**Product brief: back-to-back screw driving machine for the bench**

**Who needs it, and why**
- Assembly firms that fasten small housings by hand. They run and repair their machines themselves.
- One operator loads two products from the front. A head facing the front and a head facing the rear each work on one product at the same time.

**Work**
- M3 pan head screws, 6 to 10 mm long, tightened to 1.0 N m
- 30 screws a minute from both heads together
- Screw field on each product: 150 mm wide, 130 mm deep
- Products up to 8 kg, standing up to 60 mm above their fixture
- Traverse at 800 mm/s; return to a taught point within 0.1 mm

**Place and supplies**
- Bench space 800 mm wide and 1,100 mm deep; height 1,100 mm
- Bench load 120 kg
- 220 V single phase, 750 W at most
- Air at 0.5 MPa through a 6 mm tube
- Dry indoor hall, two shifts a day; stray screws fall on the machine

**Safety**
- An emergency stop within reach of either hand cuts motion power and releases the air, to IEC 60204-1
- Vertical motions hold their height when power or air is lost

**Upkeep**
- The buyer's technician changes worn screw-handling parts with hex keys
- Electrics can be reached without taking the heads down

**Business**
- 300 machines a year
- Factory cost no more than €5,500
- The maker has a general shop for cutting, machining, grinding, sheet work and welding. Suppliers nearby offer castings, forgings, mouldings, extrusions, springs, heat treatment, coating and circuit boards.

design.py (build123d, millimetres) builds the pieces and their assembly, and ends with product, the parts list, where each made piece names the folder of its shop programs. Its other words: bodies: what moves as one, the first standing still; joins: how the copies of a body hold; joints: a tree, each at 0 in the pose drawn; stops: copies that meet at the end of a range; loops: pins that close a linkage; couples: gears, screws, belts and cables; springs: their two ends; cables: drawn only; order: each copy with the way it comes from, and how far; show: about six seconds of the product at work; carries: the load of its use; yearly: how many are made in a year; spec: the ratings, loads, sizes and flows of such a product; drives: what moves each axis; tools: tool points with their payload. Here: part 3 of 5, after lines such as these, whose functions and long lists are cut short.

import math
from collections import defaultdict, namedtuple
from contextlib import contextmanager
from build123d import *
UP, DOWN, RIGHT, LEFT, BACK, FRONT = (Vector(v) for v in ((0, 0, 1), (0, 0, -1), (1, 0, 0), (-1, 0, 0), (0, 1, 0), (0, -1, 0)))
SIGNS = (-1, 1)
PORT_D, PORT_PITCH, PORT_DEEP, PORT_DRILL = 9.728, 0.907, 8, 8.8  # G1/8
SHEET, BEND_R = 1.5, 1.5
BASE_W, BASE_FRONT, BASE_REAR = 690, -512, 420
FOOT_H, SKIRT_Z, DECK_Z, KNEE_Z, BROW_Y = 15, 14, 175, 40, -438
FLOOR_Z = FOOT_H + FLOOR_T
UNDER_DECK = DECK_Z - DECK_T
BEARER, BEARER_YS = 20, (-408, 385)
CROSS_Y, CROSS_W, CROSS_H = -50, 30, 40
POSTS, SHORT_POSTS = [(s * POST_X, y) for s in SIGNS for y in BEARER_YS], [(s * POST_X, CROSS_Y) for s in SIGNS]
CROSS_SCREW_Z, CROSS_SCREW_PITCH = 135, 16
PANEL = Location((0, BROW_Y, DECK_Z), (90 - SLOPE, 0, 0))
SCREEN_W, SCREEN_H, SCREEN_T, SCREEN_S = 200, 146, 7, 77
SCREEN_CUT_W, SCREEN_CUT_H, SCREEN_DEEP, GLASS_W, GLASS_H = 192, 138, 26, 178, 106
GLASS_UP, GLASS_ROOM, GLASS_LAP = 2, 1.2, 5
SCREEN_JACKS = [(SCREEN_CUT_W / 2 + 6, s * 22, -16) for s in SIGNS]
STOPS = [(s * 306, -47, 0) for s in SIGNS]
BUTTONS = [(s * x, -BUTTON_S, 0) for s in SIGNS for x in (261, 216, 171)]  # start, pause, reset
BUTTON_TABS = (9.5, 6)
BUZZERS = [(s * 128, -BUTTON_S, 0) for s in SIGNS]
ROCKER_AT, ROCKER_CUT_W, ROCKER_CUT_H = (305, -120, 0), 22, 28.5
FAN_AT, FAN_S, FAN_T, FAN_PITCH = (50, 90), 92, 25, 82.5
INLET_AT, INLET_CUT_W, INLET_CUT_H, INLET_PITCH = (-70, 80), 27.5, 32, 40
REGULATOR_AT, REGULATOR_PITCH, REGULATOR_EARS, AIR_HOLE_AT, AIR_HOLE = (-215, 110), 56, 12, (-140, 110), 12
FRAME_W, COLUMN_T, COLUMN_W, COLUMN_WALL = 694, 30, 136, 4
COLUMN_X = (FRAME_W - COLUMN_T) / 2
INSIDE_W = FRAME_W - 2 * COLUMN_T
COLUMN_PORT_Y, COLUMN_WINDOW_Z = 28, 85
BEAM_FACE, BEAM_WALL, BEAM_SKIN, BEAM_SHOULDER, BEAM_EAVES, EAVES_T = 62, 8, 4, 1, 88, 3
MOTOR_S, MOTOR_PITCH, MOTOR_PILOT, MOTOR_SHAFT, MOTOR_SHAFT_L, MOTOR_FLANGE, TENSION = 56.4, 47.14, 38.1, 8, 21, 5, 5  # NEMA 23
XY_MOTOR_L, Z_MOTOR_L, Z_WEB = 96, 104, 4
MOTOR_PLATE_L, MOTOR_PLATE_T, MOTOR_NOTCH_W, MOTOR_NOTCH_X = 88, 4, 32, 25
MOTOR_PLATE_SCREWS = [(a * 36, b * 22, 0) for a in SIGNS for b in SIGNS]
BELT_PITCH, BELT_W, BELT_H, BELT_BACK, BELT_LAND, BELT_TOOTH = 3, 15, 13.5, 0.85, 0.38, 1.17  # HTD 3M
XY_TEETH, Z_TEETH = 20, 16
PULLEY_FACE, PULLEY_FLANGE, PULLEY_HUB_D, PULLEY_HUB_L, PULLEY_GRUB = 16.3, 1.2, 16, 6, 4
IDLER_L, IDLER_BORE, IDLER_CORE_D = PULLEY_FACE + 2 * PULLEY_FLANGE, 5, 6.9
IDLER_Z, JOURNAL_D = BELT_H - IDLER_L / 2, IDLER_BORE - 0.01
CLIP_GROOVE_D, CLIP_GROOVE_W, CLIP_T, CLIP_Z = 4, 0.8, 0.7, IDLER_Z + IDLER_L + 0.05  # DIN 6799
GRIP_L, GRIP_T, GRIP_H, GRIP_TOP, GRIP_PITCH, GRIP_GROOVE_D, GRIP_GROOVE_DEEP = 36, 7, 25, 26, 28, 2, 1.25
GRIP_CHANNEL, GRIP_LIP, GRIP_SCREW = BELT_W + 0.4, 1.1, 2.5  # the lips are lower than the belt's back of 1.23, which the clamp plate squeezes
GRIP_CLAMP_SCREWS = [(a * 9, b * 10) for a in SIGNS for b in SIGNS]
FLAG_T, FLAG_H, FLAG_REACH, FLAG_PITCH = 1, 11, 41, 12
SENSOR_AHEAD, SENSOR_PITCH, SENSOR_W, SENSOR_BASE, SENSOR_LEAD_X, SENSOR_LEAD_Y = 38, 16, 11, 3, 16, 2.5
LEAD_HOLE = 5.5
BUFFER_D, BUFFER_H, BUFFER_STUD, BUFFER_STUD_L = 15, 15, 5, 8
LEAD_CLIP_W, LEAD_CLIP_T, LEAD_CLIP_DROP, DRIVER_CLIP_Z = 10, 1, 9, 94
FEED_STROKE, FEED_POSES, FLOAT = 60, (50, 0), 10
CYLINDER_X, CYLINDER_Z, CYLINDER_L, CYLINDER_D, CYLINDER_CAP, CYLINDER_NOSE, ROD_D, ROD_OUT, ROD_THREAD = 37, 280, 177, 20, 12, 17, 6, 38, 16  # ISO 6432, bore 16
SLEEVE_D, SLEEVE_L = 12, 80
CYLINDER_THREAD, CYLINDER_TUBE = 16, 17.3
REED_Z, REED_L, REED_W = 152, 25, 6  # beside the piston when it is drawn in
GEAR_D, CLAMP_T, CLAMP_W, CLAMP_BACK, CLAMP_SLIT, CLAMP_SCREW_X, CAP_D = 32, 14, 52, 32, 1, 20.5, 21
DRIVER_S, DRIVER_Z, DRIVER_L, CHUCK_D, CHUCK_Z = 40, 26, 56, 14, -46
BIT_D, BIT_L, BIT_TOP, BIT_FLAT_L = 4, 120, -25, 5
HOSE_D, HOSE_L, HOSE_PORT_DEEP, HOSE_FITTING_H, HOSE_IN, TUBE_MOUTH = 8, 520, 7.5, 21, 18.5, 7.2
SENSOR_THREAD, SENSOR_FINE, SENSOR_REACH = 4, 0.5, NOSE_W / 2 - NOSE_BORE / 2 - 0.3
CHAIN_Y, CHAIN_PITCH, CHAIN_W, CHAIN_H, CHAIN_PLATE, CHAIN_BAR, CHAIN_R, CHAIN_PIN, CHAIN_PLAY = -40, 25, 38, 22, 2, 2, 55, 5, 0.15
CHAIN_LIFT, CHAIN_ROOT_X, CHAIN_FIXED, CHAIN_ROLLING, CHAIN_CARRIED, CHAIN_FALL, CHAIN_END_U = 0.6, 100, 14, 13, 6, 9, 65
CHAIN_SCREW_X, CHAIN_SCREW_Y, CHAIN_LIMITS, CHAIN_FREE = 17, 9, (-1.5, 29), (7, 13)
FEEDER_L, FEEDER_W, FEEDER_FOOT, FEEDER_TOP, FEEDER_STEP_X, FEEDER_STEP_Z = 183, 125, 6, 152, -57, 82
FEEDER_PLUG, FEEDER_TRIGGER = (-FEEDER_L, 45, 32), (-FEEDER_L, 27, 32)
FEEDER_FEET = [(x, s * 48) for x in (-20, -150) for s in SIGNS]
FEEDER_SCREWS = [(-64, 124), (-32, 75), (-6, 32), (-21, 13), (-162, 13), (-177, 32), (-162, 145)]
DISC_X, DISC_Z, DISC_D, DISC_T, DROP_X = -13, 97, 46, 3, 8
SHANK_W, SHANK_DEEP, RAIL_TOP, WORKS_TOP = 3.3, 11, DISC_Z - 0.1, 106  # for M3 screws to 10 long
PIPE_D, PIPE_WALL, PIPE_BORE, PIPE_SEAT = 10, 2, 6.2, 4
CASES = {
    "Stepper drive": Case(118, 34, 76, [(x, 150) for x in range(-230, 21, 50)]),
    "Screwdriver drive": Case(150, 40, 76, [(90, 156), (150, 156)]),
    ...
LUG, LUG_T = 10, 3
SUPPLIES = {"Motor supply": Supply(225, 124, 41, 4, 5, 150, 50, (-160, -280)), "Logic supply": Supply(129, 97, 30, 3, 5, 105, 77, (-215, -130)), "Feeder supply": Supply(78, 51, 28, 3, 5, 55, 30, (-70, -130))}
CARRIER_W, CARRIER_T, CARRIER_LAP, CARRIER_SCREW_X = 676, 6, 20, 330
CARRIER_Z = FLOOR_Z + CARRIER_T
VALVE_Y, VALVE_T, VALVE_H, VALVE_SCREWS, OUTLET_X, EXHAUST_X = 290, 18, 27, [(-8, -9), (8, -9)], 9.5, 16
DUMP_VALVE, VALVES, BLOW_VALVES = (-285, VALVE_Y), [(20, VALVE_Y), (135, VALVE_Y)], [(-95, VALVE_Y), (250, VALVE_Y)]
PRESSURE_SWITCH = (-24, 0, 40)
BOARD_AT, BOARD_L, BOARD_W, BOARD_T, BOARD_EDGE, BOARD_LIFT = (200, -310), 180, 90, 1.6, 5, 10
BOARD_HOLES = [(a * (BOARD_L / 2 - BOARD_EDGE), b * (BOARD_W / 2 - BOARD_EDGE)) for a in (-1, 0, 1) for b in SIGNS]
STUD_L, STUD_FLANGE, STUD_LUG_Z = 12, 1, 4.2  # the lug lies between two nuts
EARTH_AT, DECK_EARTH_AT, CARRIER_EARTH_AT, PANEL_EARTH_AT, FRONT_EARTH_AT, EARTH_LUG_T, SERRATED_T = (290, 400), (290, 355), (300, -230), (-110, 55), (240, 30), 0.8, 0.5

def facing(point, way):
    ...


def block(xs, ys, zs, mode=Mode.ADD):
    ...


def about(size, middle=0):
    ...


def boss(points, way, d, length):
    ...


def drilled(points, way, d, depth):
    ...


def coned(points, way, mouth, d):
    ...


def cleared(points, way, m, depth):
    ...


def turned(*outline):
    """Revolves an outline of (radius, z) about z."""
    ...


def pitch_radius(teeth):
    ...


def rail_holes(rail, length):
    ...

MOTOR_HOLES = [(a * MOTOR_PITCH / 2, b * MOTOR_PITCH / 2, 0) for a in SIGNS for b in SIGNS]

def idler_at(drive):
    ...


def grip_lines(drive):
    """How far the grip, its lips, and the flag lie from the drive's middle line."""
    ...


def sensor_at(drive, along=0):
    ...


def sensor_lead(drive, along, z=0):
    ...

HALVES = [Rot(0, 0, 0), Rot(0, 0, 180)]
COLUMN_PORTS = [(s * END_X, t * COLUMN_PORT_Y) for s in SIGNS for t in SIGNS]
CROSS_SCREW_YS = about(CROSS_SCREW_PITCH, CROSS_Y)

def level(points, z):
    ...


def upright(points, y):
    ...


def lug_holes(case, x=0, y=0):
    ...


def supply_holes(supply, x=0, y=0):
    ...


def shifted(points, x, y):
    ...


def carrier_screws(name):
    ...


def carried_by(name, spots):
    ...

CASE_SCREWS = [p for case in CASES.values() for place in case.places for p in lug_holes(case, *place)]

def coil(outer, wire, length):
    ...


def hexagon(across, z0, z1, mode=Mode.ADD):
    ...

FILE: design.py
def toothed_wheel(teeth, bore):
    r = pitch_radius(teeth) - BELT_LAND
    with BuildPart() as wheel:
        boss([(0, 0, 0), (0, 0, PULLEY_FLANGE + PULLEY_FACE)], UP, round(2 * r + 4), PULLEY_FLANGE)
        with BuildSketch(Plane.XY.offset(PULLEY_FLANGE)):
            Circle(r)
            with PolarLocations(r - 0.3, teeth):
                Circle(0.98, mode=Mode.SUBTRACT)
        extrude(amount=PULLEY_FACE)
        drilled([(0, 0, 0)], DOWN, bore, IDLER_L)
    return wheel.part


def grub_seats(teeth):
    """How far out and how high a pulley's two set screws enter: in the hub of the small one, and between the teeth of the other, which has no hub."""
    return (PULLEY_HUB_D / 2, -PULLEY_HUB_L / 2) if teeth == Z_TEETH else (pitch_radius(teeth), IDLER_L / 2)


def make_pulley(teeth):
    out, z = grub_seats(teeth)
    with BuildPart() as pulley:
        add(toothed_wheel(teeth, MOTOR_SHAFT))
        if z < 0:
            add(coil(PULLEY_HUB_D, (PULLEY_HUB_D - MOTOR_SHAFT) / 2, PULLEY_HUB_L).moved(Pos(0, 0, -PULLEY_HUB_L)))
        for way in (RIGHT, BACK):
            drilled([way * out + UP * z], way, PULLEY_GRUB, out)
    return pulley.part


def make_idler():
    """The toothed wheel with the outer rings of its two bearings."""
    return toothed_wheel(XY_TEETH, IDLER_CORE_D + 0.1)


def make_idler_core():
    """The inner rings and their spacer."""
    return coil(IDLER_CORE_D, (IDLER_CORE_D - IDLER_BORE) / 2, IDLER_L)


def belt_length(drive):
    r1, r2 = pitch_radius(drive.teeth), pitch_radius(XY_TEETH)
    tilt = 2 * math.atan2(r2 - r1, drive.span)
    return 2 * drive.span + r2 * (math.pi + tilt) + r1 * (math.pi - tilt)


def make_belt(drive):
    """The gripped run lies at +y."""
    r1, r2, span = pitch_radius(drive.teeth), pitch_radius(XY_TEETH), drive.span
    tilt = 2 * math.atan2(r2 - r1, span)
    wrap = r2 * (math.pi + tilt)

    def point(s, out):
        if s < span:
            return s, r1 + out
        if s < span + wrap:
            a = (s - span) / r2
            return span + (r2 + out) * math.sin(a), r1 - r2 + (r2 + out) * math.cos(a)
        a, left = math.pi + tilt + max(s - 2 * span - wrap, 0) / r1, max(2 * span + wrap - s, 0)
        return (r1 + out) * math.sin(a) + left * math.cos(tilt), (r1 + out) * math.cos(a) - left * math.sin(tilt)

    tooth = [(-0.9, 0), (-0.35, BELT_TOOTH), (0.35, BELT_TOOTH), (0.9, 0)]
    inside = [point((k + 0.5) * BELT_PITCH + u, -BELT_LAND - depth) for k in range(int(belt_length(drive) / BELT_PITCH + 0.1)) for u, depth in tooth]
    a, b, c, d, e, f = (point(s, BELT_BACK) for s in (0, span, span + wrap / 2, span + wrap, 2 * span + wrap, 2 * span + wrap + r1))
    with BuildPart() as belt:
        with BuildLine() as back:
            Line(a, b)
            ThreePointArc(b, c, d)
            Line(d, e)
            ThreePointArc(e, f, a)
        extrude(Face(back.wire(), [Wire.make_polygon(inside)]).moved(Pos(0, 0, -BELT_W / 2)), BELT_W, dir=UP)
    return belt.part


def make_e_clip():
    with BuildPart() as clip:
        add(coil(9, (9 - CLIP_GROOVE_D) / 2, CLIP_T))
        block((0, 5), about(3.3), (0, CLIP_T), Mode.SUBTRACT)
    return clip.part


def make_home_sensor():
    with BuildPart() as sensor:
        block(about(SENSOR_PITCH + 8), about(SENSOR_W), (0, SENSOR_BASE))
        block(about(7), about(SENSOR_W), (0, 16))
        block(about(7), about(4), (6.5, 16), Mode.SUBTRACT)
        cleared([(x, 0, SENSOR_BASE) for x in about(SENSOR_PITCH)], UP, 3, SENSOR_BASE)
    return sensor.part


def chain_cheeks(pin, inner):
    """Half of a link about the pin at x = pin: the inner plates with their stubs reach forward from it, the outer plates with their eyes back."""
    for s in SIGNS:
        y = s * (CHAIN_W / 2 - (2 * CHAIN_PLATE + CHAIN_PLAY if inner else CHAIN_PLATE))
        reach = (CHAIN_PITCH - CHAIN_H / 2 - 0.3) * (1 if inner else -1)
        boss([(pin, y, 0)], BACK * s, CHAIN_H, CHAIN_PLATE)
        block((pin, pin + reach), (y, y + s * CHAIN_PLATE), about(CHAIN_H))
        if inner:
            boss([(pin, y, 0)], BACK * s, CHAIN_PIN, 2 * CHAIN_PLATE + CHAIN_PLAY)
        else:
            drilled([(pin, y, 0)], FRONT * s, CHAIN_PIN + CHAIN_PLAY, CHAIN_PLATE)


def make_chain_link():
    """From its stubs at the origin to its eyes at +x; it bends toward +z."""
    clear, joint = CHAIN_W - 4 * CHAIN_PLATE - 2 * CHAIN_PLAY, about(CHAIN_PITCH - CHAIN_H - 0.6, CHAIN_PITCH / 2)
    with BuildPart() as link:
        chain_cheeks(0, True)
        chain_cheeks(CHAIN_PITCH, False)
        block(joint, about(CHAIN_W), about(CHAIN_H))
        block(joint, about(clear), about(CHAIN_H), Mode.SUBTRACT)
        block((1, CHAIN_PITCH - 1), about(clear - 0.4), (-CHAIN_H / 2, CHAIN_BAR - CHAIN_H / 2))
        block((4, CHAIN_PITCH - 4), about(clear - 0.4), (CHAIN_H / 2 - CHAIN_BAR, CHAIN_H / 2))
        for z in (-CHAIN_H / 2, CHAIN_H / 2 - CHAIN_BAR):
            block((4, joint[1]), about(clear), (z, z + CHAIN_BAR))
    return link.part


def chain_run(count, fall, inner):
    """An end bracket at the origin, open toward -x, and the links next to it."""
    link, floor = make_chain_link(), -CHAIN_H / 2 - CHAIN_LIFT
    pins = [Rot(0, -fall, 0) * Pos(k * CHAIN_PITCH, 0, 0) for k in range(count + 1)]
    with BuildPart() as run:
        for s in SIGNS:
            boss([(pin * Pos(0, s * CHAIN_W / 2, 0)).position for pin in pins[:-1]], FRONT * s, CHAIN_PIN + 1, 2 * CHAIN_PLATE)
        block((1 - CHAIN_PITCH, -CHAIN_H / 2 - 1), about(CHAIN_W), (floor, CHAIN_H / 2))
        block((1 - CHAIN_PITCH, 0), about(CHAIN_W), about(CHAIN_H / 2))
        block((-CHAIN_PITCH, 1), about(CHAIN_W - 4 * CHAIN_PLATE), (floor + CHAIN_BAR, CHAIN_H), Mode.SUBTRACT)
        cleared([(-CHAIN_SCREW_X, s * CHAIN_SCREW_Y, floor + CHAIN_BAR) for s in SIGNS], UP, 3, CHAIN_BAR)
        add([(pins[k + 1] * Rot(0, 180, 0) if inner else pins[k]) * link for k in range(count)])
    return run.part


def make_chain_fixed_run():
    return chain_run(CHAIN_FIXED, 0, False)


def make_chain_carried_run():
    return chain_run(CHAIN_CARRIED, CHAIN_FALL, True)


def make_feed_cylinder():
    """Bore 16, with a rod through both ends; its shoulder is on z = 0 and its ports look to +x."""
    cap, tube, nose, top = CYLINDER_D / 2, CYLINDER_TUBE / 2, CYLINDER_THREAD / 2, CYLINDER_L
    with BuildPart() as cylinder:
        turned((0, -CYLINDER_NOSE), (nose - 1, -CYLINDER_NOSE), (nose, 1 - CYLINDER_NOSE), (nose, 0), (cap, 0), (cap, CYLINDER_CAP), (tube, CYLINDER_CAP), (tube, top - CYLINDER_CAP), (cap, top - CYLINDER_CAP),
               (cap, top), (nose, top), (nose, top + CYLINDER_NOSE), (0, top + CYLINDER_NOSE))
        drilled([(0, 0, top + CYLINDER_NOSE)], UP, ROD_D + 0.1, top + 2 * CYLINDER_NOSE)
        drilled([(0, 0, top - CYLINDER_CAP)], UP, 16, top - 2 * CYLINDER_CAP)
        drilled([(cap, 0, z) for z in (CYLINDER_CAP / 2, top - CYLINDER_CAP / 2)], RIGHT, 5, 5)
    return cylinder.part


def make_piston_rod():
    """Drawn in; the sleeve on its upper end sets the stroke."""
    r, piston, sleeve = ROD_D / 2, CYLINDER_L - CYLINDER_CAP, CYLINDER_L + CYLINDER_NOSE + FEED_STROKE
    with BuildPart() as rod:
        turned((0, -ROD_OUT), (r - 0.5, -ROD_OUT), (r, 0.5 - ROD_OUT), (r, piston - 20), (7.95, piston - 20), (7.95, piston), (r, piston), (r, sleeve), (SLEEVE_D / 2, sleeve), (SLEEVE_D / 2, sleeve + SLEEVE_L - 1),
               (SLEEVE_D / 2 - 1, sleeve + SLEEVE_L), (0, sleeve + SLEEVE_L))
    return rod.part


def make_reed_switch():
    """Lies along the cylinder's tube; its lead leaves upward."""
    with BuildPart() as switch:
        block(about(REED_W), (CYLINDER_TUBE / 2, CYLINDER_TUBE / 2 + REED_W), about(REED_L))
    return switch.part


def make_reed_band():
    with BuildPart() as band:
        with BuildSketch():
            for grown, mode in ((0.4, Mode.ADD), (0, Mode.SUBTRACT)):
                Circle(CYLINDER_TUBE / 2 + grown, mode=mode)
                Rectangle(REED_W + 2 * grown, CYLINDER_TUBE / 2 + REED_W + grown, align=(Align.CENTER, Align.MIN), mode=mode)
        extrude(amount=4, both=True)
    return band.part


def make_hose_fitting():
    """Its bore is the hose's own, with a funnel at the threaded end."""
    with BuildPart() as fitting:
        boss([(0, 0, 0)], DOWN, PORT_D, 6)
        hexagon(14, 0, 5)
        boss([(0, 0, 5)], UP, 13.8, HOSE_IN - 5)
        boss([(0, 0, HOSE_IN)], UP, 11.5, HOSE_FITTING_H - HOSE_IN)
        drilled([(0, 0, HOSE_FITTING_H)], UP, HOSE_D + 0.1, HOSE_IN)
        drilled([(0, 0, HOSE_FITTING_H)], UP, 6, HOSE_FITTING_H + 6)
        coned([(0, 0, -6)], DOWN, 8, 6)
    return fitting.part


ELBOW_H, ELBOW_REACH = 12, 18.5


def make_elbow():
    with BuildPart() as elbow:
        boss([(0, 0, 0)], DOWN, 5, 4)
        hexagon(8, 0, 4)
        boss([(0, 0, 4)], UP, 7, ELBOW_H - 4)
        boss([(-5.25, 0, ELBOW_H)], RIGHT, 10.5, ELBOW_REACH + 5.25)
        drilled([(ELBOW_REACH, 0, ELBOW_H)], RIGHT, 4.1, ELBOW_REACH + 1)
        drilled([(0, 0, -4)], DOWN, 2.5, ELBOW_H + 4)
    return elbow.part


FITTING_H = 16.7


def make_fitting(tube):
    with BuildPart() as fitting:
        boss([(0, 0, 0)], DOWN, PORT_D, 6)
        hexagon(13, 0, 5)
        boss([(0, 0, 5)], UP, tube + 6, FITTING_H - 5)
        drilled([(0, 0, FITTING_H)], UP, tube + 0.1, 15)
        drilled([(0, 0, FITTING_H)], UP, 3, FITTING_H + 6)
    return fitting.part


TEE_H, TEE_REACH = 25, 20


def make_tee():
    with BuildPart() as tee:
        boss([(0, 0, 0)], DOWN, PORT_D, 6)
        hexagon(13, 0, 5)
        boss([(0, 0, 5)], UP, 10, TEE_H - 5)
        boss([(-TEE_REACH, 0, TEE_H)], RIGHT, 12.5, 2 * TEE_REACH)
        drilled([(TEE_REACH, 0, TEE_H)], RIGHT, 6.1, 2 * TEE_REACH)
        drilled([(0, 0, TEE_H)], UP, 4, TEE_H + 6)
    return tee.part


def make_silencer():
    with BuildPart() as silencer:
        turned((0, -6), (PORT_D / 2, -6), (PORT_D / 2, 0), (6, 0), (6, 4), (4, 16), (0, 16))
    return silencer.part


def valve_ports(ways):
    """Outlets, supply and exhausts of a 5/2 or 3/2 valve."""
    top, z = VALVE_H / 2, VALVE_T / 2
    both = SIGNS if ways == 5 else (1,)
    return [(s * OUTLET_X, top, z) for s in both], [(0, -top, z)], [(s * EXHAUST_X, -top, z) for s in both]


def make_valve(ways):
    outlets, supply, exhausts = valve_ports(ways)
    with BuildPart() as valve:
        block((-35, 42), about(VALVE_H), (0, VALVE_T))
        block((42, 76), (-VALVE_H / 2, 38.5), (0, VALVE_T))
        drilled(outlets, BACK, PORT_D, PORT_DEEP)
        drilled(supply + exhausts, FRONT, PORT_D, PORT_DEEP)
        drilled(level(VALVE_SCREWS, VALVE_T), UP, 3.3, VALVE_T)
    return valve.part


def make_dump_valve():
    x, y, top = PRESSURE_SWITCH
    with BuildPart() as valve:
        add(make_valve(3))
        boss([(x, y, VALVE_T)], UP, 18, top - VALVE_T)
    return valve.part


def make_screwdriver():
    """The motor; its plugs stand on the -x side."""
    top = DRIVER_Z + DRIVER_L
    with BuildPart() as driver:
        block(about(DRIVER_S), about(DRIVER_S), (DRIVER_Z, top))
        chamfer(driver.edges().filter_by(Axis.Z), 3)
        block((-DRIVER_S / 2 - 10, 0), (-12, 6), (DRIVER_Z + 8, DRIVER_Z + 26))
        block((-DRIVER_S / 2 - 8, 0), (-12, 6), (top - 16, top - 2))
    return driver.part


def make_gear_head():
    with BuildPart() as head:
        boss([(0, 0, -4)], UP, GEAR_D, CLAMP_T + 4)
        block(about(DRIVER_S), about(DRIVER_S), (CLAMP_T, DRIVER_Z))
        chamfer(head.edges().filter_by(Axis.Z).filter_by(lambda e: e.center().Z > CLAMP_T), 3)
        drilled([(0, 0, -4)], DOWN, 8.1, 12)
        drilled([(0, 0, 8)], DOWN, 24, 12)
    return head.part


def make_encoder_cap():
    with BuildPart() as cap:
        block(about(DRIVER_S), about(DRIVER_S), (DRIVER_Z + DRIVER_L, DRIVER_Z + DRIVER_L + 4))
        chamfer(cap.edges().filter_by(Axis.Z), 3)
    return cap.part


def make_spindle():
    """Planet carrier, shaft and quick-change chuck for a 4 mm half-moon shank."""
    with BuildPart() as spindle:
        turned((0, CHUCK_Z), (CHUCK_D / 2 - 2, CHUCK_Z), (CHUCK_D / 2, CHUCK_Z + 2), (CHUCK_D / 2, CHUCK_Z + 16), (5, CHUCK_Z + 16), (5, -8), (4, -8), (4, 8.1), (11.8, 8.1), (11.8, 19.9), (0, 19.9))
        drilled([(0, 0, CHUCK_Z)], DOWN, BIT_D, BIT_TOP - CHUCK_Z)
        block((0.05, BIT_D / 2), about(BIT_D), (BIT_TOP - BIT_FLAT_L + 0.2, BIT_TOP))
    return spindle.part


def make_bit():
    """Nowhere thicker than its shank, so it draws out through the nose."""
    with BuildPart() as bit:
        turned((0, -BIT_L), (0.4, -BIT_L), (1.5, 2.5 - BIT_L), (1.5, 20 - BIT_L), (BIT_D / 2, 22 - BIT_L), (BIT_D / 2, 0), (0, 0))
        block((0, BIT_D), about(BIT_D), (-BIT_FLAT_L, 0), Mode.SUBTRACT)
        with Locations((0, 0, -BIT_L)), PolarLocations(0.5, 4, 45):
            Box(2, 2, 10, rotation=(0, 0, 45), align=(Align.MIN, Align.MAX, Align.CENTER), mode=Mode.SUBTRACT)
    return bit.part


def feeder_outline():
    with BuildSketch(Plane.XZ) as outline:
        Polygon((0, FEEDER_FOOT), (0, FEEDER_STEP_Z), (FEEDER_STEP_X, FEEDER_STEP_Z), (FEEDER_STEP_X, FEEDER_TOP), (-FEEDER_L, FEEDER_TOP), (-FEEDER_L, FEEDER_FOOT), align=None)
        fillet(outline.vertices().group_by(Axis.Y)[-1], 5)
    return outline.sketch


FEEDER_HALF = FEEDER_W / 2 - SHEET


def make_feeder_case():
    """Shell, hopper floor, feet and the seat of the escapement disc, in whose slot a screw hangs by its head from the rail round to the drop hole."""
    with BuildPart() as case:
        extrude(feeder_outline(), FEEDER_HALF, both=True)
        block((2 - FEEDER_L, -2), about(2 * FEEDER_HALF), (FEEDER_FOOT + 2, FEEDER_STEP_Z - 2), Mode.SUBTRACT)
        block((2 - FEEDER_L, FEEDER_STEP_X - 2), about(2 * FEEDER_HALF), (FEEDER_FOOT + 2, FEEDER_TOP - 2), Mode.SUBTRACT)
        with BuildSketch(Plane.YZ.offset(-FEEDER_L)):
            Polygon((-FEEDER_HALF, 110), (-14, 60), (14, 60), (FEEDER_HALF, 110), (FEEDER_HALF, 112), (13, 62), (-13, 62), (-FEEDER_HALF, 112), align=None)
        extrude(amount=FEEDER_L + FEEDER_STEP_X)
        block(about(6, FEEDER_STEP_X), about(30), (FEEDER_STEP_Z, FEEDER_STEP_Z + 24), Mode.SUBTRACT)
        block(about(DISC_D + 12, DISC_X), about(DISC_D + 6), (FEEDER_STEP_Z, RAIL_TOP))
        with BuildSketch(Plane.XY.offset(RAIL_TOP)):
            with Locations((DISC_X, 0)):
                SlotArc(Edge.make_circle(DROP_X - DISC_X, start_angle=180, end_angle=360), SHANK_W)
            with Locations((2 * DISC_X - DROP_X, 0)):
                Rectangle(12, SHANK_W, align=(Align.MAX, Align.CENTER))
        extrude(amount=-SHANK_DEEP, mode=Mode.SUBTRACT)
        block(about(24, DISC_X), about(28), (FEEDER_STEP_Z - 34, FEEDER_STEP_Z))
        boss(level(FEEDER_FEET, 0), UP, 14, FEEDER_FOOT + 6)
        drilled(level(FEEDER_FEET, 0), DOWN, 4, 9)
        drilled([(DISC_X, 0, DISC_Z)], UP, 5.1, 12)
        drilled([(DISC_X, 0, DISC_Z - 12)], UP, 16, 20)
        drilled([(DROP_X, 0, DISC_Z)], UP, PIPE_BORE + 0.4, DISC_Z - FEEDER_STEP_Z)
        drilled([(DROP_X, 0, FEEDER_STEP_Z)], DOWN, PIPE_D + 0.1, PIPE_SEAT)
        boss([FEEDER_PLUG, FEEDER_TRIGGER], LEFT, 9, 10)
        block(about(3, -FEEDER_L), about(14), about(7, 95))
    return case.part


def feeder_side(side):
    with BuildPart() as plate:
        extrude(feeder_outline().moved(Pos(0, side * FEEDER_HALF, 0)), SHEET, dir=BACK * side)
        block((-126, -103), about(FEEDER_W), (FEEDER_TOP - 4, FEEDER_TOP), Mode.SUBTRACT)
        if side > 0:
            drilled(upright([(-25, 42), (-41, 42), (-57, 42), (-70, 70)], FEEDER_W / 2), BACK, 8, 1)
    return plate.part

def make_feeder_screws():
    """The screw heads on both sides, and the trimmers on the +y side."""
    with BuildPart() as heads:
        for side in SIGNS:
            boss(upright(FEEDER_SCREWS, side * FEEDER_W / 2), BACK * side, 5, 1.2)
        boss(upright([(-25, 42), (-41, 42), (-57, 42)], FEEDER_W / 2 - 1), BACK, 6, 2)
    return heads.part


def make_feeder_works():
    """Vibrating rail, hold-down strip, scoop plates, brush and their brackets."""
    rim, end = DISC_X - DISC_D / 2 - 0.3, DISC_X - DISC_D / 2 - 6.3
    with BuildPart() as works:
        block((8 - FEEDER_L, end), about(7), (FEEDER_STEP_Z, RAIL_TOP))
        block((8 - FEEDER_L, FEEDER_STEP_X - 6), about(7), (62, RAIL_TOP))
        block((8 - FEEDER_L, end), about(SHANK_W), (RAIL_TOP - SHANK_DEEP, RAIL_TOP), Mode.SUBTRACT)
        for s in SIGNS:
            block((-165, -100), (s * 3.5, s * 11), (62, 84))
        block((-92, rim), about(3), (RAIL_TOP + 3, WORKS_TOP - 1))
        block((-54, -40), about(2 * FEEDER_HALF - 6), (RAIL_TOP + 4, WORKS_TOP))
        for y in (-44, 44):
            block((-55, -38), about(28, y), (FEEDER_STEP_Z, WORKS_TOP))
        block((-38, -8), (-58, -34), (FEEDER_STEP_Z, WORKS_TOP - 1))
        block((-55, -45), about(2 * FEEDER_HALF - 6), (FEEDER_STEP_Z, FEEDER_STEP_Z + 1))
    return works.part


def make_feeder_disc():
    """Each pocket takes one head and pushes it round; the rim holds the next screw back. It turns a quarter at each pulse on the trigger socket."""
    with BuildPart() as disc:
        turned((0, -31.9), (7.8, -31.9), (7.8, -12.1), (2.5, -12.1), (2.5, 0), (DISC_D / 2, 0), (DISC_D / 2, DISC_T), (5, DISC_T), (5, DISC_T + 5), (0, DISC_T + 5))
        with BuildSketch():
            with PolarLocations(DISC_D / 2, 4):
                SlotCenterToCenter(DISC_D - 2 * (DROP_X - DISC_X), PIPE_BORE)
        extrude(amount=DISC_T, mode=Mode.SUBTRACT)
    return disc.part


def make_screw_sensor():
    with BuildPart() as sensor:
        boss([(0, 0, -SENSOR_REACH)], UP, SENSOR_THREAD, SENSOR_REACH + 13)
        hexagon(7, 0, 3)  # its lock nut, which keeps the face 0.3 short of the bore
    return sensor.part


def make_screen():
    with BuildPart() as screen:
        with BuildSketch():
            RectangleRounded(SCREEN_W, SCREEN_H, 5)
        extrude(amount=SCREEN_T)
        fillet(screen.edges().group_by(Axis.Z)[-1], 2)
        block(about(GLASS_W + 2 * GLASS_ROOM), about(GLASS_H + 2 * GLASS_ROOM, GLASS_UP), (SCREEN_T - 2, SCREEN_T), Mode.SUBTRACT)
        block(about(SCREEN_CUT_W - 1), about(SCREEN_CUT_H - 1), (-SCREEN_DEEP, 0))
        for s in SIGNS:
            block(about(8, s * SCREEN_CUT_W / 2), about(60), (-16, -12), Mode.SUBTRACT)
    return screen.part


def make_screen_glass():
    with BuildPart() as glass:
        block(about(GLASS_W), about(GLASS_H, GLASS_UP), (SCREEN_T - 1.5, SCREEN_T - 0.5))
    return glass.part


def make_screen_tape():
    """The foam bed of the glass."""
    with BuildPart() as tape:
        for inset, mode in ((0, Mode.ADD), (2 * GLASS_LAP, Mode.SUBTRACT)):
            block(about(GLASS_W - inset), about(GLASS_H - inset, GLASS_UP), (SCREEN_T - 2, SCREEN_T - 1.5), mode)
    return tape.part


def make_screen_clamp():
    """Hooks into the screen's side; its screws bear on the panel's back."""
    edge = SCREEN_CUT_W / 2
    with BuildPart() as clamp:
        block((edge - 4, edge + 10), about(60), (-16, -12))
        drilled(SCREEN_JACKS, DOWN, 4, 4)
    return clamp.part


def make_stop_body():
    with BuildPart() as body:
        turned((0, -22), (11, -22), (11, 0), (17, 0), (17, 3), (14.5, 9), (7, 9), (7, 14), (0, 14))
    return body.part


def make_stop_head():
    with BuildPart() as head:
        boss([(0, 0, 14)], UP, 40, 15)
        fillet(head.edges().group_by(Axis.Z)[-1], 6)
        with BuildSketch(Plane.XY.offset(29)):
            with PolarLocations(0, 3):
                SlotArc(Edge.make_circle(10, start_angle=0, end_angle=80), 2)
        extrude(amount=-0.6, mode=Mode.SUBTRACT)
    return head.part


def make_stop_contacts():
    with BuildPart() as contacts:
        block(about(28), about(38), (-47, -14))
        drilled([(0, 0, -14)], UP, 22, 8)
    return contacts.part


def make_button():
    with BuildPart() as button:
        turned((0, -30), (8, -30), (8, -16), (9.5, -16), (9.5, 0), (11, 0), (11, 0.8), (9.5, 2), (7.5, 2), (7.5, 1), (7.25, 1), (7.25, 2.3), (0, 2.3))
        with Locations((0, 0, -30)), GridLocations(*BUTTON_TABS, 2, 2):
            Box(0.6, 2.8, 7, align=(Align.CENTER, Align.CENTER, Align.MAX))
    return button.part


def make_buzzer():
    with BuildPart() as buzzer:
        turned((0, -42), (10, -42), (10, -27), (11, -27), (11, 0), (14.5, 0), (14.5, 9), (12, 12), (0, 12))
        drilled([(0, 0, 12), *((6 * math.cos(a * math.pi / 3), 6 * math.sin(a * math.pi / 3), 12) for a in range(6))], UP, 2.5, 2)
    return buzzer.part


def make_rocker_housing():
    with BuildPart() as housing:
        block(about(25), about(31), (0, 2.2))
        block(about(ROCKER_CUT_W - 0.2), about(ROCKER_CUT_H - 0.2), (-17, 0))
        for s in SIGNS:
            block(about(12), about(1.5, s * (ROCKER_CUT_H / 2 - 2)), (-14, -0.5), Mode.SUBTRACT)
            block(about(10), about(1, s * ROCKER_CUT_H / 2), (-4, -SHEET))
        block(about(16), about(22), (-4, 2.2), Mode.SUBTRACT)
        for x in about(11):
            for y in (0, 10):
                block(about(6.3, x), about(0.8, y), (-26, -17))
    return housing.part


def make_rocker():
    with BuildPart() as rocker:
        with BuildSketch(Plane.YZ):
            Polygon((-10.8, -4), (10.8, -4), (10.8, 2.6), (0, 3), (-10.8, 6), align=None)
        extrude(amount=7.8, both=True)
    return rocker.part


def make_case(case):
    """A cased unit on two lugs, with a row of terminals on top."""
    long = case.l - 2 * LUG
    with BuildPart() as unit:
        block(about(case.w), about(case.l), (0, LUG_T))
        block(about(case.w), about(long), (0, case.h - 8))
        block(about(10), about(long - 8), (0, case.h))
        drilled([(0, 10 * k - 10 * ((long - 18) // 10) / 2, case.h) for k in range((long - 18) // 10 + 1)], UP, 4.6, 3)
        if case.h > 2 * case.w:
            for z in range(12, case.h - 14, 8):
                block((-case.w / 2, 5 - case.w / 2), about(long), (z, z + 5), Mode.SUBTRACT)
        cleared(level(lug_holes(case), LUG_T), UP, 4, LUG_T)
    return unit.part


def make_supply(supply):
    """Its screw terminals lie on a step at the +x end."""
    with BuildPart() as unit:
        block(about(supply.l), about(supply.w), (0, supply.h))
        block((supply.l / 2 - 17, supply.l / 2), about(supply.w), (18, supply.h), Mode.SUBTRACT)
        drilled([(supply.l / 2 - 8, 9.5 * k, 18) for k in range(-2, 3)], UP, 6.2, 3)
        for x in range(12 - supply.l // 2, supply.l // 2 - 25, 10):
            block(about(4, x), about(supply.w - 20), (supply.h - 1, supply.h), Mode.SUBTRACT)
        drilled(level(supply_holes(supply), 0), DOWN, supply.thread, supply.deep)
    return unit.part


def make_fan():
    with BuildPart() as fan:
        with BuildSketch():
            RectangleRounded(FAN_S, FAN_S, 5)
            Circle(44, mode=Mode.SUBTRACT)
            with GridLocations(FAN_PITCH, FAN_PITCH, 2, 2):
                Circle(2.15, mode=Mode.SUBTRACT)
        extrude(amount=FAN_T)
        boss([(0, 0, 0)], UP, 37, FAN_T - 2)
        with PolarLocations(31, 4, 45):
            Box(28, 4, 3, align=(Align.CENTER, Align.CENTER, Align.MIN))
        with Locations((0, 0, 14)), PolarLocations(29, 7):
            Box(26, 20, 1.2, rotation=(40, 0, 0))
    return fan.part


def make_inlet():
    """IEC 60320 C14 with a fuse drawer."""
    with BuildPart() as inlet:
        block(about(31), about(36), (0, 3))
        with BuildSketch():
            SlotOverall(50, 12)
        extrude(amount=3)
        block(about(INLET_CUT_W - 1), about(INLET_CUT_H - 1), (-24, 0))
        block(about(24), about(16, 5), (-14, 3), Mode.SUBTRACT)
        block(about(22), about(7, -10), (2, 3), Mode.SUBTRACT)
        for x, y in ((-7, 3), (0, 7), (7, 3)):
            block(about(2, x), about(4, y), (-32, -1))
        cleared([(x, 0, 3) for x in about(INLET_PITCH)], UP, 3, 3)
    return inlet.part


def make_regulator():
    """Filter bowl below, knob above, gauge in front; z = 0 is its bracket's back."""
    with BuildPart() as regulator:
        block(about(REGULATOR_PITCH + 12), about(12, REGULATOR_EARS), (0, 2))
        block(about(40), about(36), (0, 46))
        boss([(0, 18, 26)], BACK, 28, 40)
        boss([(0, -18, 26)], FRONT, 34, 66)
        boss([(0, 0, 46)], UP, 40, 18)
        for way in (LEFT, RIGHT):
            boss([way * 20 + UP * 26], way, 14, 18)
            drilled([way * 38 + UP * 26], way, 6.1, 15)
        cleared([(x, REGULATOR_EARS, 2) for x in about(REGULATOR_PITCH)], UP, 4, 2)
    return regulator.part


def make_grommet():
    with BuildPart() as grommet:
        r = AIR_HOLE / 2
        turned((3, -2), (r + 2, -2), (r + 2, 0), (r, 0), (r, SHEET), (r + 0.8, SHEET), (r, SHEET + 2), (3, SHEET + 2))
    return grommet.part


def make_lead_bush():
    with BuildPart() as bush:
        r = LEAD_HOLE / 2
        turned((1.4, -BEAM_WALL), (r - 0.3, -BEAM_WALL), (r + 0.02, 1 - BEAM_WALL), (r + 0.02, 0), (r + 0.7, 0), (r + 0.7, 0.8), (1.4, 0.8))
    return bush.part


def make_edge_trim(window):
    """z = 0 is the face that its lip is glued to."""
    with BuildPart() as trim:
        for grown, low, high, mode in ((0, -window.wall, 0, Mode.ADD), (1.5, 0, 1, Mode.ADD), (-1, -window.wall, 1, Mode.SUBTRACT)):
            with BuildSketch(Plane.XY.offset(low)):
                RectangleRounded(window.w + 2 * grown, window.h + 2 * grown, window.r + grown)
            extrude(amount=high - low, mode=mode)
    return trim.part


P_CLIP_D = 8  # diameter of the cable, pipe or hose that it holds
P_CLIP_W = 12  # width of the steel band
P_CLIP_T = 0.8  # thickness of the band
P_CLIP_LINER = 1.5  # thickness of the rubber under the band
P_CLIP_BEND = 1.5  # inner radius of the upper leg's bend
P_CLIP_HOLE = 5.3  # screw hole
P_CLIP_HX = 12.5  # from the bundle's axis to the screw
P_CLIP_END = 18.5  # from the bundle's axis to the legs' end
P_CLIP_RUN = 4.7  # straight rubber on the lower leg
P_CLIP_ARC = 281  # how far the rubber goes round the loop
P_CLIP_WIDE = 14.4  # width over the rubber


def make_p_clip_band():
    r, b = P_CLIP_D / 2 + P_CLIP_LINER + P_CLIP_T / 2, P_CLIP_BEND + P_CLIP_T / 2  # to the middle of the band: the loop, the upper leg's bend
    zl, zu = r + P_CLIP_T / 2, 1.5 * P_CLIP_T + 0.2
    fall = math.asin((zl - zu - b) / (r + b))
    xb = (r + b) * math.cos(fall)
    deg = math.degrees(fall)
    with BuildPart() as band:
        with BuildLine(Plane.XZ) as path:
            Line((P_CLIP_END, P_CLIP_T / 2), (0, P_CLIP_T / 2))
            CenterArc((0, zl), r, -90, -270 - deg)
            CenterArc((xb, zu + b), b, 180 - deg, 90 + deg)
            Line((xb, zu), (P_CLIP_END, zu))
        with BuildSketch(Plane(origin=(P_CLIP_END, 0, P_CLIP_T / 2), x_dir=(0, 1, 0), z_dir=(-1, 0, 0))):
            Rectangle(P_CLIP_W, P_CLIP_T)
        sweep(path=path.line)
        with Locations((P_CLIP_HX, 0)):
            Cylinder(P_CLIP_HOLE / 2, 10, mode=Mode.SUBTRACT)
        fillet(band.edges().filter_by(Axis.Z).group_by(Axis.X)[-1], 0.4 * P_CLIP_W)  # the legs' rounded ends
    return band.part


def make_p_clip_liner():
    r = P_CLIP_D / 2 + P_CLIP_LINER  # the band's inside
    zl = r + P_CLIP_T
    with BuildPart() as liner:
        with BuildSketch(Plane.YZ) as channel:  # a channel that grips the band's edges
            with Locations((0, (P_CLIP_T + P_CLIP_LINER - 0.8) / 2)):
                Rectangle(P_CLIP_WIDE, P_CLIP_T + P_CLIP_LINER + 0.8)
            with Locations((0, P_CLIP_T / 2)):
                Rectangle(P_CLIP_W + 0.1, P_CLIP_T + 0.1, mode=Mode.SUBTRACT)
            with Locations((0, -0.5)):
                Rectangle(P_CLIP_W - 4, 1.2, mode=Mode.SUBTRACT)
        extrude(amount=P_CLIP_RUN)
        revolve(channel.sketch, axis=Axis((0, 0, zl), (0, 1, 0)), revolution_arc=P_CLIP_ARC)
        split(bisect_by=Plane.XY)  # the screw presses the lips flat on the face below
    return liner.part


def make_lead_clip(bore):
    """Screwed shut; its origin is under the screw."""
    eye = [(LEAD_CLIP_DROP, LEAD_CLIP_W / 2, LEAD_CLIP_T + bore / 2)]
    with BuildPart() as clip:
        boss([(0, 0, 0)], UP, LEAD_CLIP_W, 2 * LEAD_CLIP_T)
        block((0, LEAD_CLIP_DROP), about(LEAD_CLIP_W), (0, 2 * LEAD_CLIP_T))
        boss(eye, FRONT, bore + 2 * LEAD_CLIP_T, LEAD_CLIP_W)
        drilled(eye, BACK, bore, LEAD_CLIP_W)
        cleared([(0, 0, 0)], DOWN, 3, 2 * LEAD_CLIP_T)
    return clip.part


def make_weld_stud():
    with BuildPart() as stud:
        turned((0, 0), (2.75, 0), (2.75, STUD_FLANGE), (2, STUD_FLANGE), (2, STUD_L), (0, STUD_L))
    return stud.part


def make_standoff(m, across, length, stud):
    with BuildPart() as standoff:
        hexagon(across, 0, length)
        boss([(0, 0, 0)], DOWN, m, stud)
        drilled([(0, 0, length)], UP, m, stud + 1)
    return standoff.part


def make_earth_lug():
    with BuildPart() as lug:
        boss([(0, 0, 0)], UP, 8, EARTH_LUG_T)
        block((0, 8), about(4), (0, EARTH_LUG_T))
        boss([(7, 0, 2.3)], RIGHT, 4.4, 10)
        drilled([(0, 0, EARTH_LUG_T)], UP, 4.3, EARTH_LUG_T)
    return lug.part


# ---- Where each copy stands, what it moves with, and when it goes in
CAP, BUTTON, FLAT, GRUB = "ISO4762", "ISO7380", "ISO10642", "ISO4026"
SCREW_NAMES = {CAP: "Cap screw", BUTTON: "Button screw", FLAT: "Countersunk screw", GRUB: "Set screw"}
HERE, ORIGIN = Location(), (0, 0, 0)
places, bodies, screw_kinds, benches = defaultdict(list), defaultdict(list), {}, [[]]
joins, joints, stops, loops, couples, springs, drives, tools, cables = ([] for _ in range(9))


def plain(vector):
    return [round(c, 4) + 0.0 for c in vector]


class Site:
    """Coordinates on one body, in which pieces are fitted."""

    def __init__(self, at, body):
        self.at, self.body = at, body

    def on(self, at=HERE, body=None):
        return Site(self.at * at, body or self.body)

    def point(self, p):
        return plain((self.at * Pos(p)).position)

    def way(self, v):
        return plain((self.at * Pos(v)).position - self.at.position)

    def put(self, name, *ats):
        first = len(places[name])
        places[name] += [self.at * at for at in ats or [HERE]]
        copies = [f"{name}-{n + 1}" for n in range(first, len(places[name]))]
        bodies[self.body] += copies
        return copies

    def step(self, copies, way=UP, travel=60, then=(), **words):
        """way: where they come from; then: further moves outward, in the product's axes."""
        move = {"path": [self.way(way * travel), *map(plain, then)]} if then else {"from": self.way(way), "travel": travel}
        benches[-1].append({"put": copies, **move, **words})
        return copies

    def fit(self, name, *ats, way=UP, travel=60, **words):
        return self.step(self.put(name, *ats), way, travel, **words)

    def screws(self, standard, m, length, points, way, sunk=0, room=5, **words):
        name = f"{SCREW_NAMES[standard]} M{m}x{length}"
        screw_kinds[name] = standard, m, length
        return self.fit(name, *(facing(Vector(p) - way * sunk, way) for p in points), way=way, travel=length + sunk + room, **words)

    def buffers(self, points, way, **words):
        return self.fit("Buffer", *(facing(p, way) for p in points), way=way, travel=BUFFER_STUD_L + 2, **words)

    @contextmanager
    def built_aside(self, name, way=UP, travel=60, then=()):
        benches.append([])
        yield
        benches[-2].append({"group": name, "steps": benches[-1]})
        benches.pop()
        self.step([f"@{name}"], way, travel, then)

    def joint(self, name, kind, at, axis, span=None, **words):
        """The body that it moves has the joint's name."""
        joints.append({"name": name, "type": kind, "on": self.body, "moves": name, "at": self.point(at), "axis": self.way(axis), **({"range": span} if span else {}), **words})

    def ends(self, name, span, *pairs):
        stops.extend({"joint": name, "at": at, "between": list(pair)} for at, pair in zip(span, pairs))


def join(how, copies, other):
    joins.extend([copy, other, how] for copy in copies)


def fit_guide(seat, body, kind, rail, length, middle, centres, screw_length):
    """A rail with its blocks; they are pushed aside for the screws that they cover."""
    runners = seat.on(body=body).put(f"{kind} block", *(Pos(c, 0, 0) for c in centres))
    seat.step(seat.put(f"{kind} rail", Pos(middle, 0, 0)) + runners)
    tops = [(x + middle, 0, rail.h - rail.sink) for x, y, z in rail_holes(rail, length)]
    low, high = min(centres) - (rail.block_l + rail.head) / 2, max(centres) + (rail.block_l + rail.head) / 2
    covered = [p for p in tops if low < p[0] < high]
    push = seat.way(RIGHT * (covered[-1][0] - low if low + high < 2 * middle else covered[0][0] - high))
    seat.screws(CAP, rail.screw, screw_length, [p for p in tops if p not in covered], UP)
    seat.screws(CAP, rail.screw, screw_length, covered, UP, aside={runner: push for runner in runners})
    return runners


def fit_belt_drive(site, axis, plate, drive, along, ratings):
    """Motor, pulley, idler, home sensor and belt of one axis; along: how far the grip stands from the motor."""
    seat, kind, size = site.on(drive.seat), axis[0], "Z" if drive.web else "XY"
    rotor, (out, high) = seat.on(Rot(0, 0, 180 / drive.teeth), f"{axis} rotor"), grub_seats(drive.teeth)
    behind = [(x, y, -drive.web - MOTOR_FLANGE) for x, y, z in MOTOR_HOLES]
    with seat.built_aside(f"{axis} motor", *((DOWN, 60) if drive.web else (UP, 130))):
        motor = seat.step(seat.put(f"{size} motor", Pos(0, 0, -drive.web)) + rotor.put(f"{size} rotor", Pos(0, 0, -drive.web)))
        (pulley,) = rotor.fit(f"{size} pulley", Pos(0, 0, IDLER_Z), travel=35)
        for way, tip in ((RIGHT, MOTOR_SHAFT / 2 - 0.5), (BACK, MOTOR_SHAFT / 2)):  # with thread locker; the first bears on the flat
            rotor.screws(GRUB, PULLEY_GRUB, 4, [way * (tip + 4) + UP * (IDLER_Z + high)], way)
        if not drive.web:
            seat.fit("Motor plate", travel=30)
            seat.screws(CAP, 4, 10, behind, DOWN, room=XY_MOTOR_L)
    if drive.web:  # the motor stands in the open behind the plate, and its corners keep the nuts from turning
        seat.screws(BUTTON, 5, 16, MOTOR_HOLES, UP)
        seat.fit("Lock nut M5", *(facing(p, DOWN) for p in behind), way=DOWN, travel=110)
    else:
        seat.screws(BUTTON, 4, 12, MOTOR_PLATE_SCREWS, UP, -MOTOR_PLATE_T)
    pivot = seat.on(Pos(idler_at(drive)))
    wheel = pivot.on(Rot(0, 0, 180 / XY_TEETH), f"{axis} idler")
    pivot.fit("Idler axle")
    idler, core = pivot.step(wheel.put("Idler", Pos(0, 0, IDLER_Z)) + pivot.put("Idler core", Pos(0, 0, IDLER_Z)), UP, 30)
    pivot.fit("E-clip", Pos(0, 0, CLIP_Z + 0.05), way=LEFT, travel=12)
    join("press", seat.fit("Lead bush", Pos(sensor_lead(drive, SENSOR_LEAD_X)), travel=10), plate)
    seat.fit("Home sensor", Pos(sensor_at(drive)))
    seat.screws(BUTTON, 3, 8, [sensor_at(drive, s * SENSOR_PITCH / 2) for s in SIGNS], UP, -SENSOR_BASE)
    carried, inward = seat.on(Pos(along, 0, 0), axis), FRONT * drive.side
    toothed, lips, flag = grip_lines(drive)
    with carried.built_aside(f"{axis} belt"):  # closed to a loop on the bench, and laid over the wheels while the motor is slid in
        (grip,) = carried.fit("Belt grip", Pos(0, toothed, GRIP_TOP) * Rot(0, 0, 90 - 90 * drive.side))
        carried.fit("Home flag", Location(Plane((0, flag, BELT_H), RIGHT * drive.toward, inward)), way=inward)
        carried.screws(BUTTON, 3, 6, [(x, flag, BELT_H) for x in about(FLAG_PITCH)], inward, -FLAG_T / 2)
        (belt,) = seat.put(f"{kind} belt", Pos(0, 0, BELT_H) * Rot(90 - 90 * drive.side, 0, 0))
        benches[-1].append({"put": [belt], "in_place": "threaded"})
        carried.fit("Belt clamp", Location(Plane((0, lips, BELT_H), RIGHT, -inward)), way=-inward)
        carried.screws(CAP, GRIP_SCREW, 8, upright(shifted(GRIP_CLAMP_SCREWS, 0, BELT_H), lips), -inward, -SHEET)
    seat.joint(rotor.body, "hinge", ORIGIN, UP)
    pivot.joint(wheel.body, "hinge", ORIGIN, UP)
    couples.append({"follows": rotor.body, "drive": axis, "ratio": drive.side * 360 / (drive.teeth * BELT_PITCH), "between": [pulley, grip], "belt": belt})
    couples.append({"follows": wheel.body, "drive": rotor.body, "between": [idler, pulley], "belt": belt})
    drives.append({"joint": axis, "by": motor, **ratings})


# Each run of a belt is set to 55 N on X and Y and to 42 N on Z, so that neither goes slack at the rated pull. At 13.5 and 17.5 from the flange that is 1.5 N m, which a NEMA 23 shaft bears.
XY_RATINGS = {"rated": 95, "peak": 190, "speed": 800}  # 1.9 N m at a pitch radius of 9.55 holds 199 N; rated is under half of that
Z_RATINGS = {"rated": 75, "peak": 150, "speed": 300, "brake": True}  # 1.2 N m at a pitch radius of 7.64 holds 157 N
frame = Site(HERE, "frame")
panel, rear = frame.on(PANEL), frame.on(Location(Plane((0, BASE_REAR, 0), RIGHT, FRONT)))
OUTWARD = Rot(0, 180, 0)
# The seats of the earth lugs; a lug's lead leaves toward +x
FLOOR_EARTH, CARRIER_EARTH, DECK_EARTH = frame.on(Pos(*EARTH_AT, FLOOR_Z)), frame.on(Pos(*CARRIER_EARTH_AT, CARRIER_Z) * Rot(0, 0, 90)), frame.on(Location(Plane((*DECK_EARTH_AT, UNDER_DECK), FRONT, DOWN)))
FRONT_EARTH, REAR_EARTH = frame.on(Location(Plane((FRONT_EARTH_AT[0], BASE_FRONT + SHEET, FRONT_EARTH_AT[1]), RIGHT, BACK))), rear.on(Pos(*PANEL_EARTH_AT, SHEET))


def fit_panel_devices(front):
    screen = panel.on(Pos(0, -SCREEN_S, 0))
    screen.step(screen.put("Touch screen") + screen.put("Screen tape") + screen.put("Screen glass"))
    out = [BACK * 120, UP * 200]
    for half in HALVES:
        screen.on(half).fit("Screen clamp", way=RIGHT, travel=6, then=out)
        screen.on(half).screws(CAP, 4, 16, SCREEN_JACKS, DOWN, -SHEET, then=out)
    for name, nut, spots in (("Push button", "Button nut", BUTTONS), ("Buzzer", "Ring nut", BUZZERS)):
        panel.fit(name, *(Pos(at) for at in spots))
        panel.fit(nut, *(facing((x, y, -SHEET), DOWN) for x, y, z in spots), way=DOWN, travel=45, then=out)
    for s, at in zip(SIGNS, STOPS):
        stop, inward = panel.on(Pos(at)), [LEFT * 20 * s, *out]
        stop.step(stop.put("Stop button") + stop.put("Stop head"))
        stop.fit("Ring nut", facing((0, 0, -SHEET), DOWN), way=DOWN, travel=25, then=inward)
        stop.fit("Stop contacts", way=DOWN, travel=15, then=inward)
    rocker = panel.on(Pos(ROCKER_AT))
    join("snap", rocker.step(rocker.put("Rocker switch") + rocker.put("Rocker"))[:1], front)


def fit_valve(name, ways, place, tube, inlet):
    valve = frame.on(Pos(*place, CARRIER_Z))
    outlets, supply, exhausts = valve_ports(ways)
    with valve.built_aside(f"valve at {place[0]}"):
        valve.fit(name)
        valve.fit(f"Fitting {tube}", *(facing(p, BACK) for p in outlets), way=BACK)
        valve.fit("Silencer", *(facing(p, FRONT) for p in exhausts), way=FRONT)
        valve.fit(inlet, *(Location(Plane(p, RIGHT, FRONT)) for p in supply), way=FRONT)
    valve.screws(CAP, 3, 25, level(VALVE_SCREWS, VALVE_T), UP)


def fit_earth_screw(seat):
    """One lead to a lug, on a pad that is masked when the plate is coated."""
    seat.fit("Earth lug")
    seat.fit("Serrated washer", Pos(0, 0, EARTH_LUG_T))
    seat.screws(BUTTON, 4, 8 if seat is DECK_EARTH else 6, [(0, 0, EARTH_LUG_T + SERRATED_T)], UP)


def fit_earth_stud(seat, sheet, travel):
    """The stud is masked when the hood is coated."""
    join("weld", seat.fit("Weld stud", travel=travel), sheet)
    for name, z in (("Nut M4", STUD_FLANGE), ("Earth lug", STUD_LUG_Z), ("Serrated washer", STUD_LUG_Z + EARTH_LUG_T), ("Nut M4", STUD_LUG_Z + EARTH_LUG_T + SERRATED_T)):
        seat.fit(name, Pos(0, 0, z), travel=travel)


@contextmanager
def loaded_carrier(name):
    """Built and wired on the bench, and pushed in from the side once the gantry and its heads stand."""
    top = frame.on(Pos(0, 0, CARRIER_Z))
    with frame.built_aside(name.lower(), UP, 3, [RIGHT * (BASE_W + 10)]):
        frame.fit(name, Pos(0, 0, FLOOR_Z))
        for unit, case in CASES.items():
            if carried_by(name, case.places):
                top.fit(unit, *(Pos(*place, 0) for place in case.places))
        top.screws(BUTTON, 4, 8, level(carried_by(name, CASE_SCREWS), LUG_T), UP)
        yield top
    top.screws(BUTTON, 4, 12, level(carrier_screws(name), 0), UP)


def fit_electrics():
    with loaded_carrier("Supply carrier") as top:
        for name, supply in SUPPLIES.items():
            top.fit(name, Pos(*supply.place, 0))
            top.screws(FLAT, supply.thread, 10, level(supply_holes(supply, *supply.place), -CARRIER_T), DOWN)
        corners = shifted(BOARD_HOLES, *BOARD_AT)
        top.fit("Standoff", *(Pos(p) for p in level(corners, 0)))
        top.fit("Interface board", Pos(*BOARD_AT, BOARD_LIFT))
        top.screws(BUTTON, 3, 6, level(corners, BOARD_LIFT + BOARD_T), UP)
        fit_earth_screw(CARRIER_EARTH)
    with loaded_carrier("Drive carrier"):
        fit_valve("Dump valve", 3, DUMP_VALVE, 6, "Fitting 6")
        for place in VALVES:
            fit_valve("Feed valve", 5, place, 4, "Tee")
        for place, inlet in zip(BLOW_VALVES, ("Tee", "Fitting 6")):
            fit_valve("Blow valve", 3, place, 4, inlet)


def fit_frame():
    frame.fit("Floor", Pos(0, 0, FOOT_H))
    fit_earth_screw(FLOOR_EARTH)
    frame.fit("Post", *(Pos(p) for p in level(POSTS, FLOOR_Z)), travel=170)
    frame.fit("Short post", *(Pos(p) for p in level(SHORT_POSTS, FLOOR_Z)), travel=170)
    frame.fit("Foot", *(Pos(p) for p in level(POSTS + SHORT_POSTS, FOOT_H)), way=DOWN, travel=30)
    for name, half in zip(("Right column", "Left column"), HALVES):
        side = frame.on(half)
        (column,) = side.fit(name, Pos(COLUMN_X, 0, FLOOR_Z), way=RIGHT)
        join("glue", side.fit("Column trim", Location(Plane((INSIDE_W / 2, 0, COLUMN_WINDOW_Z), BACK, LEFT)), way=LEFT, travel=15, then=[UP * 450]), column)
    frame.screws(CAP, 8, 20, level(COLUMN_PORTS, FOOT_H), DOWN)
    frame.fit("Cross bar", Pos(0, CROSS_Y, UNDER_DECK), travel=400)
    for way in (LEFT, RIGHT):
        frame.screws(CAP, 6, 16, [(way.X * FRAME_W / 2, y, CROSS_SCREW_Z) for y in CROSS_SCREW_YS], way, COLUMN_T - COLUMN_WALL)
    frame.screws(FLAT, 6, 50, level(SHORT_POSTS, UNDER_DECK), UP)
    frame.fit("Bearer", *(Pos(0, y, UNDER_DECK) for y in BEARER_YS))
    frame.screws(FLAT, 6, 30, level(POSTS, UNDER_DECK), UP)
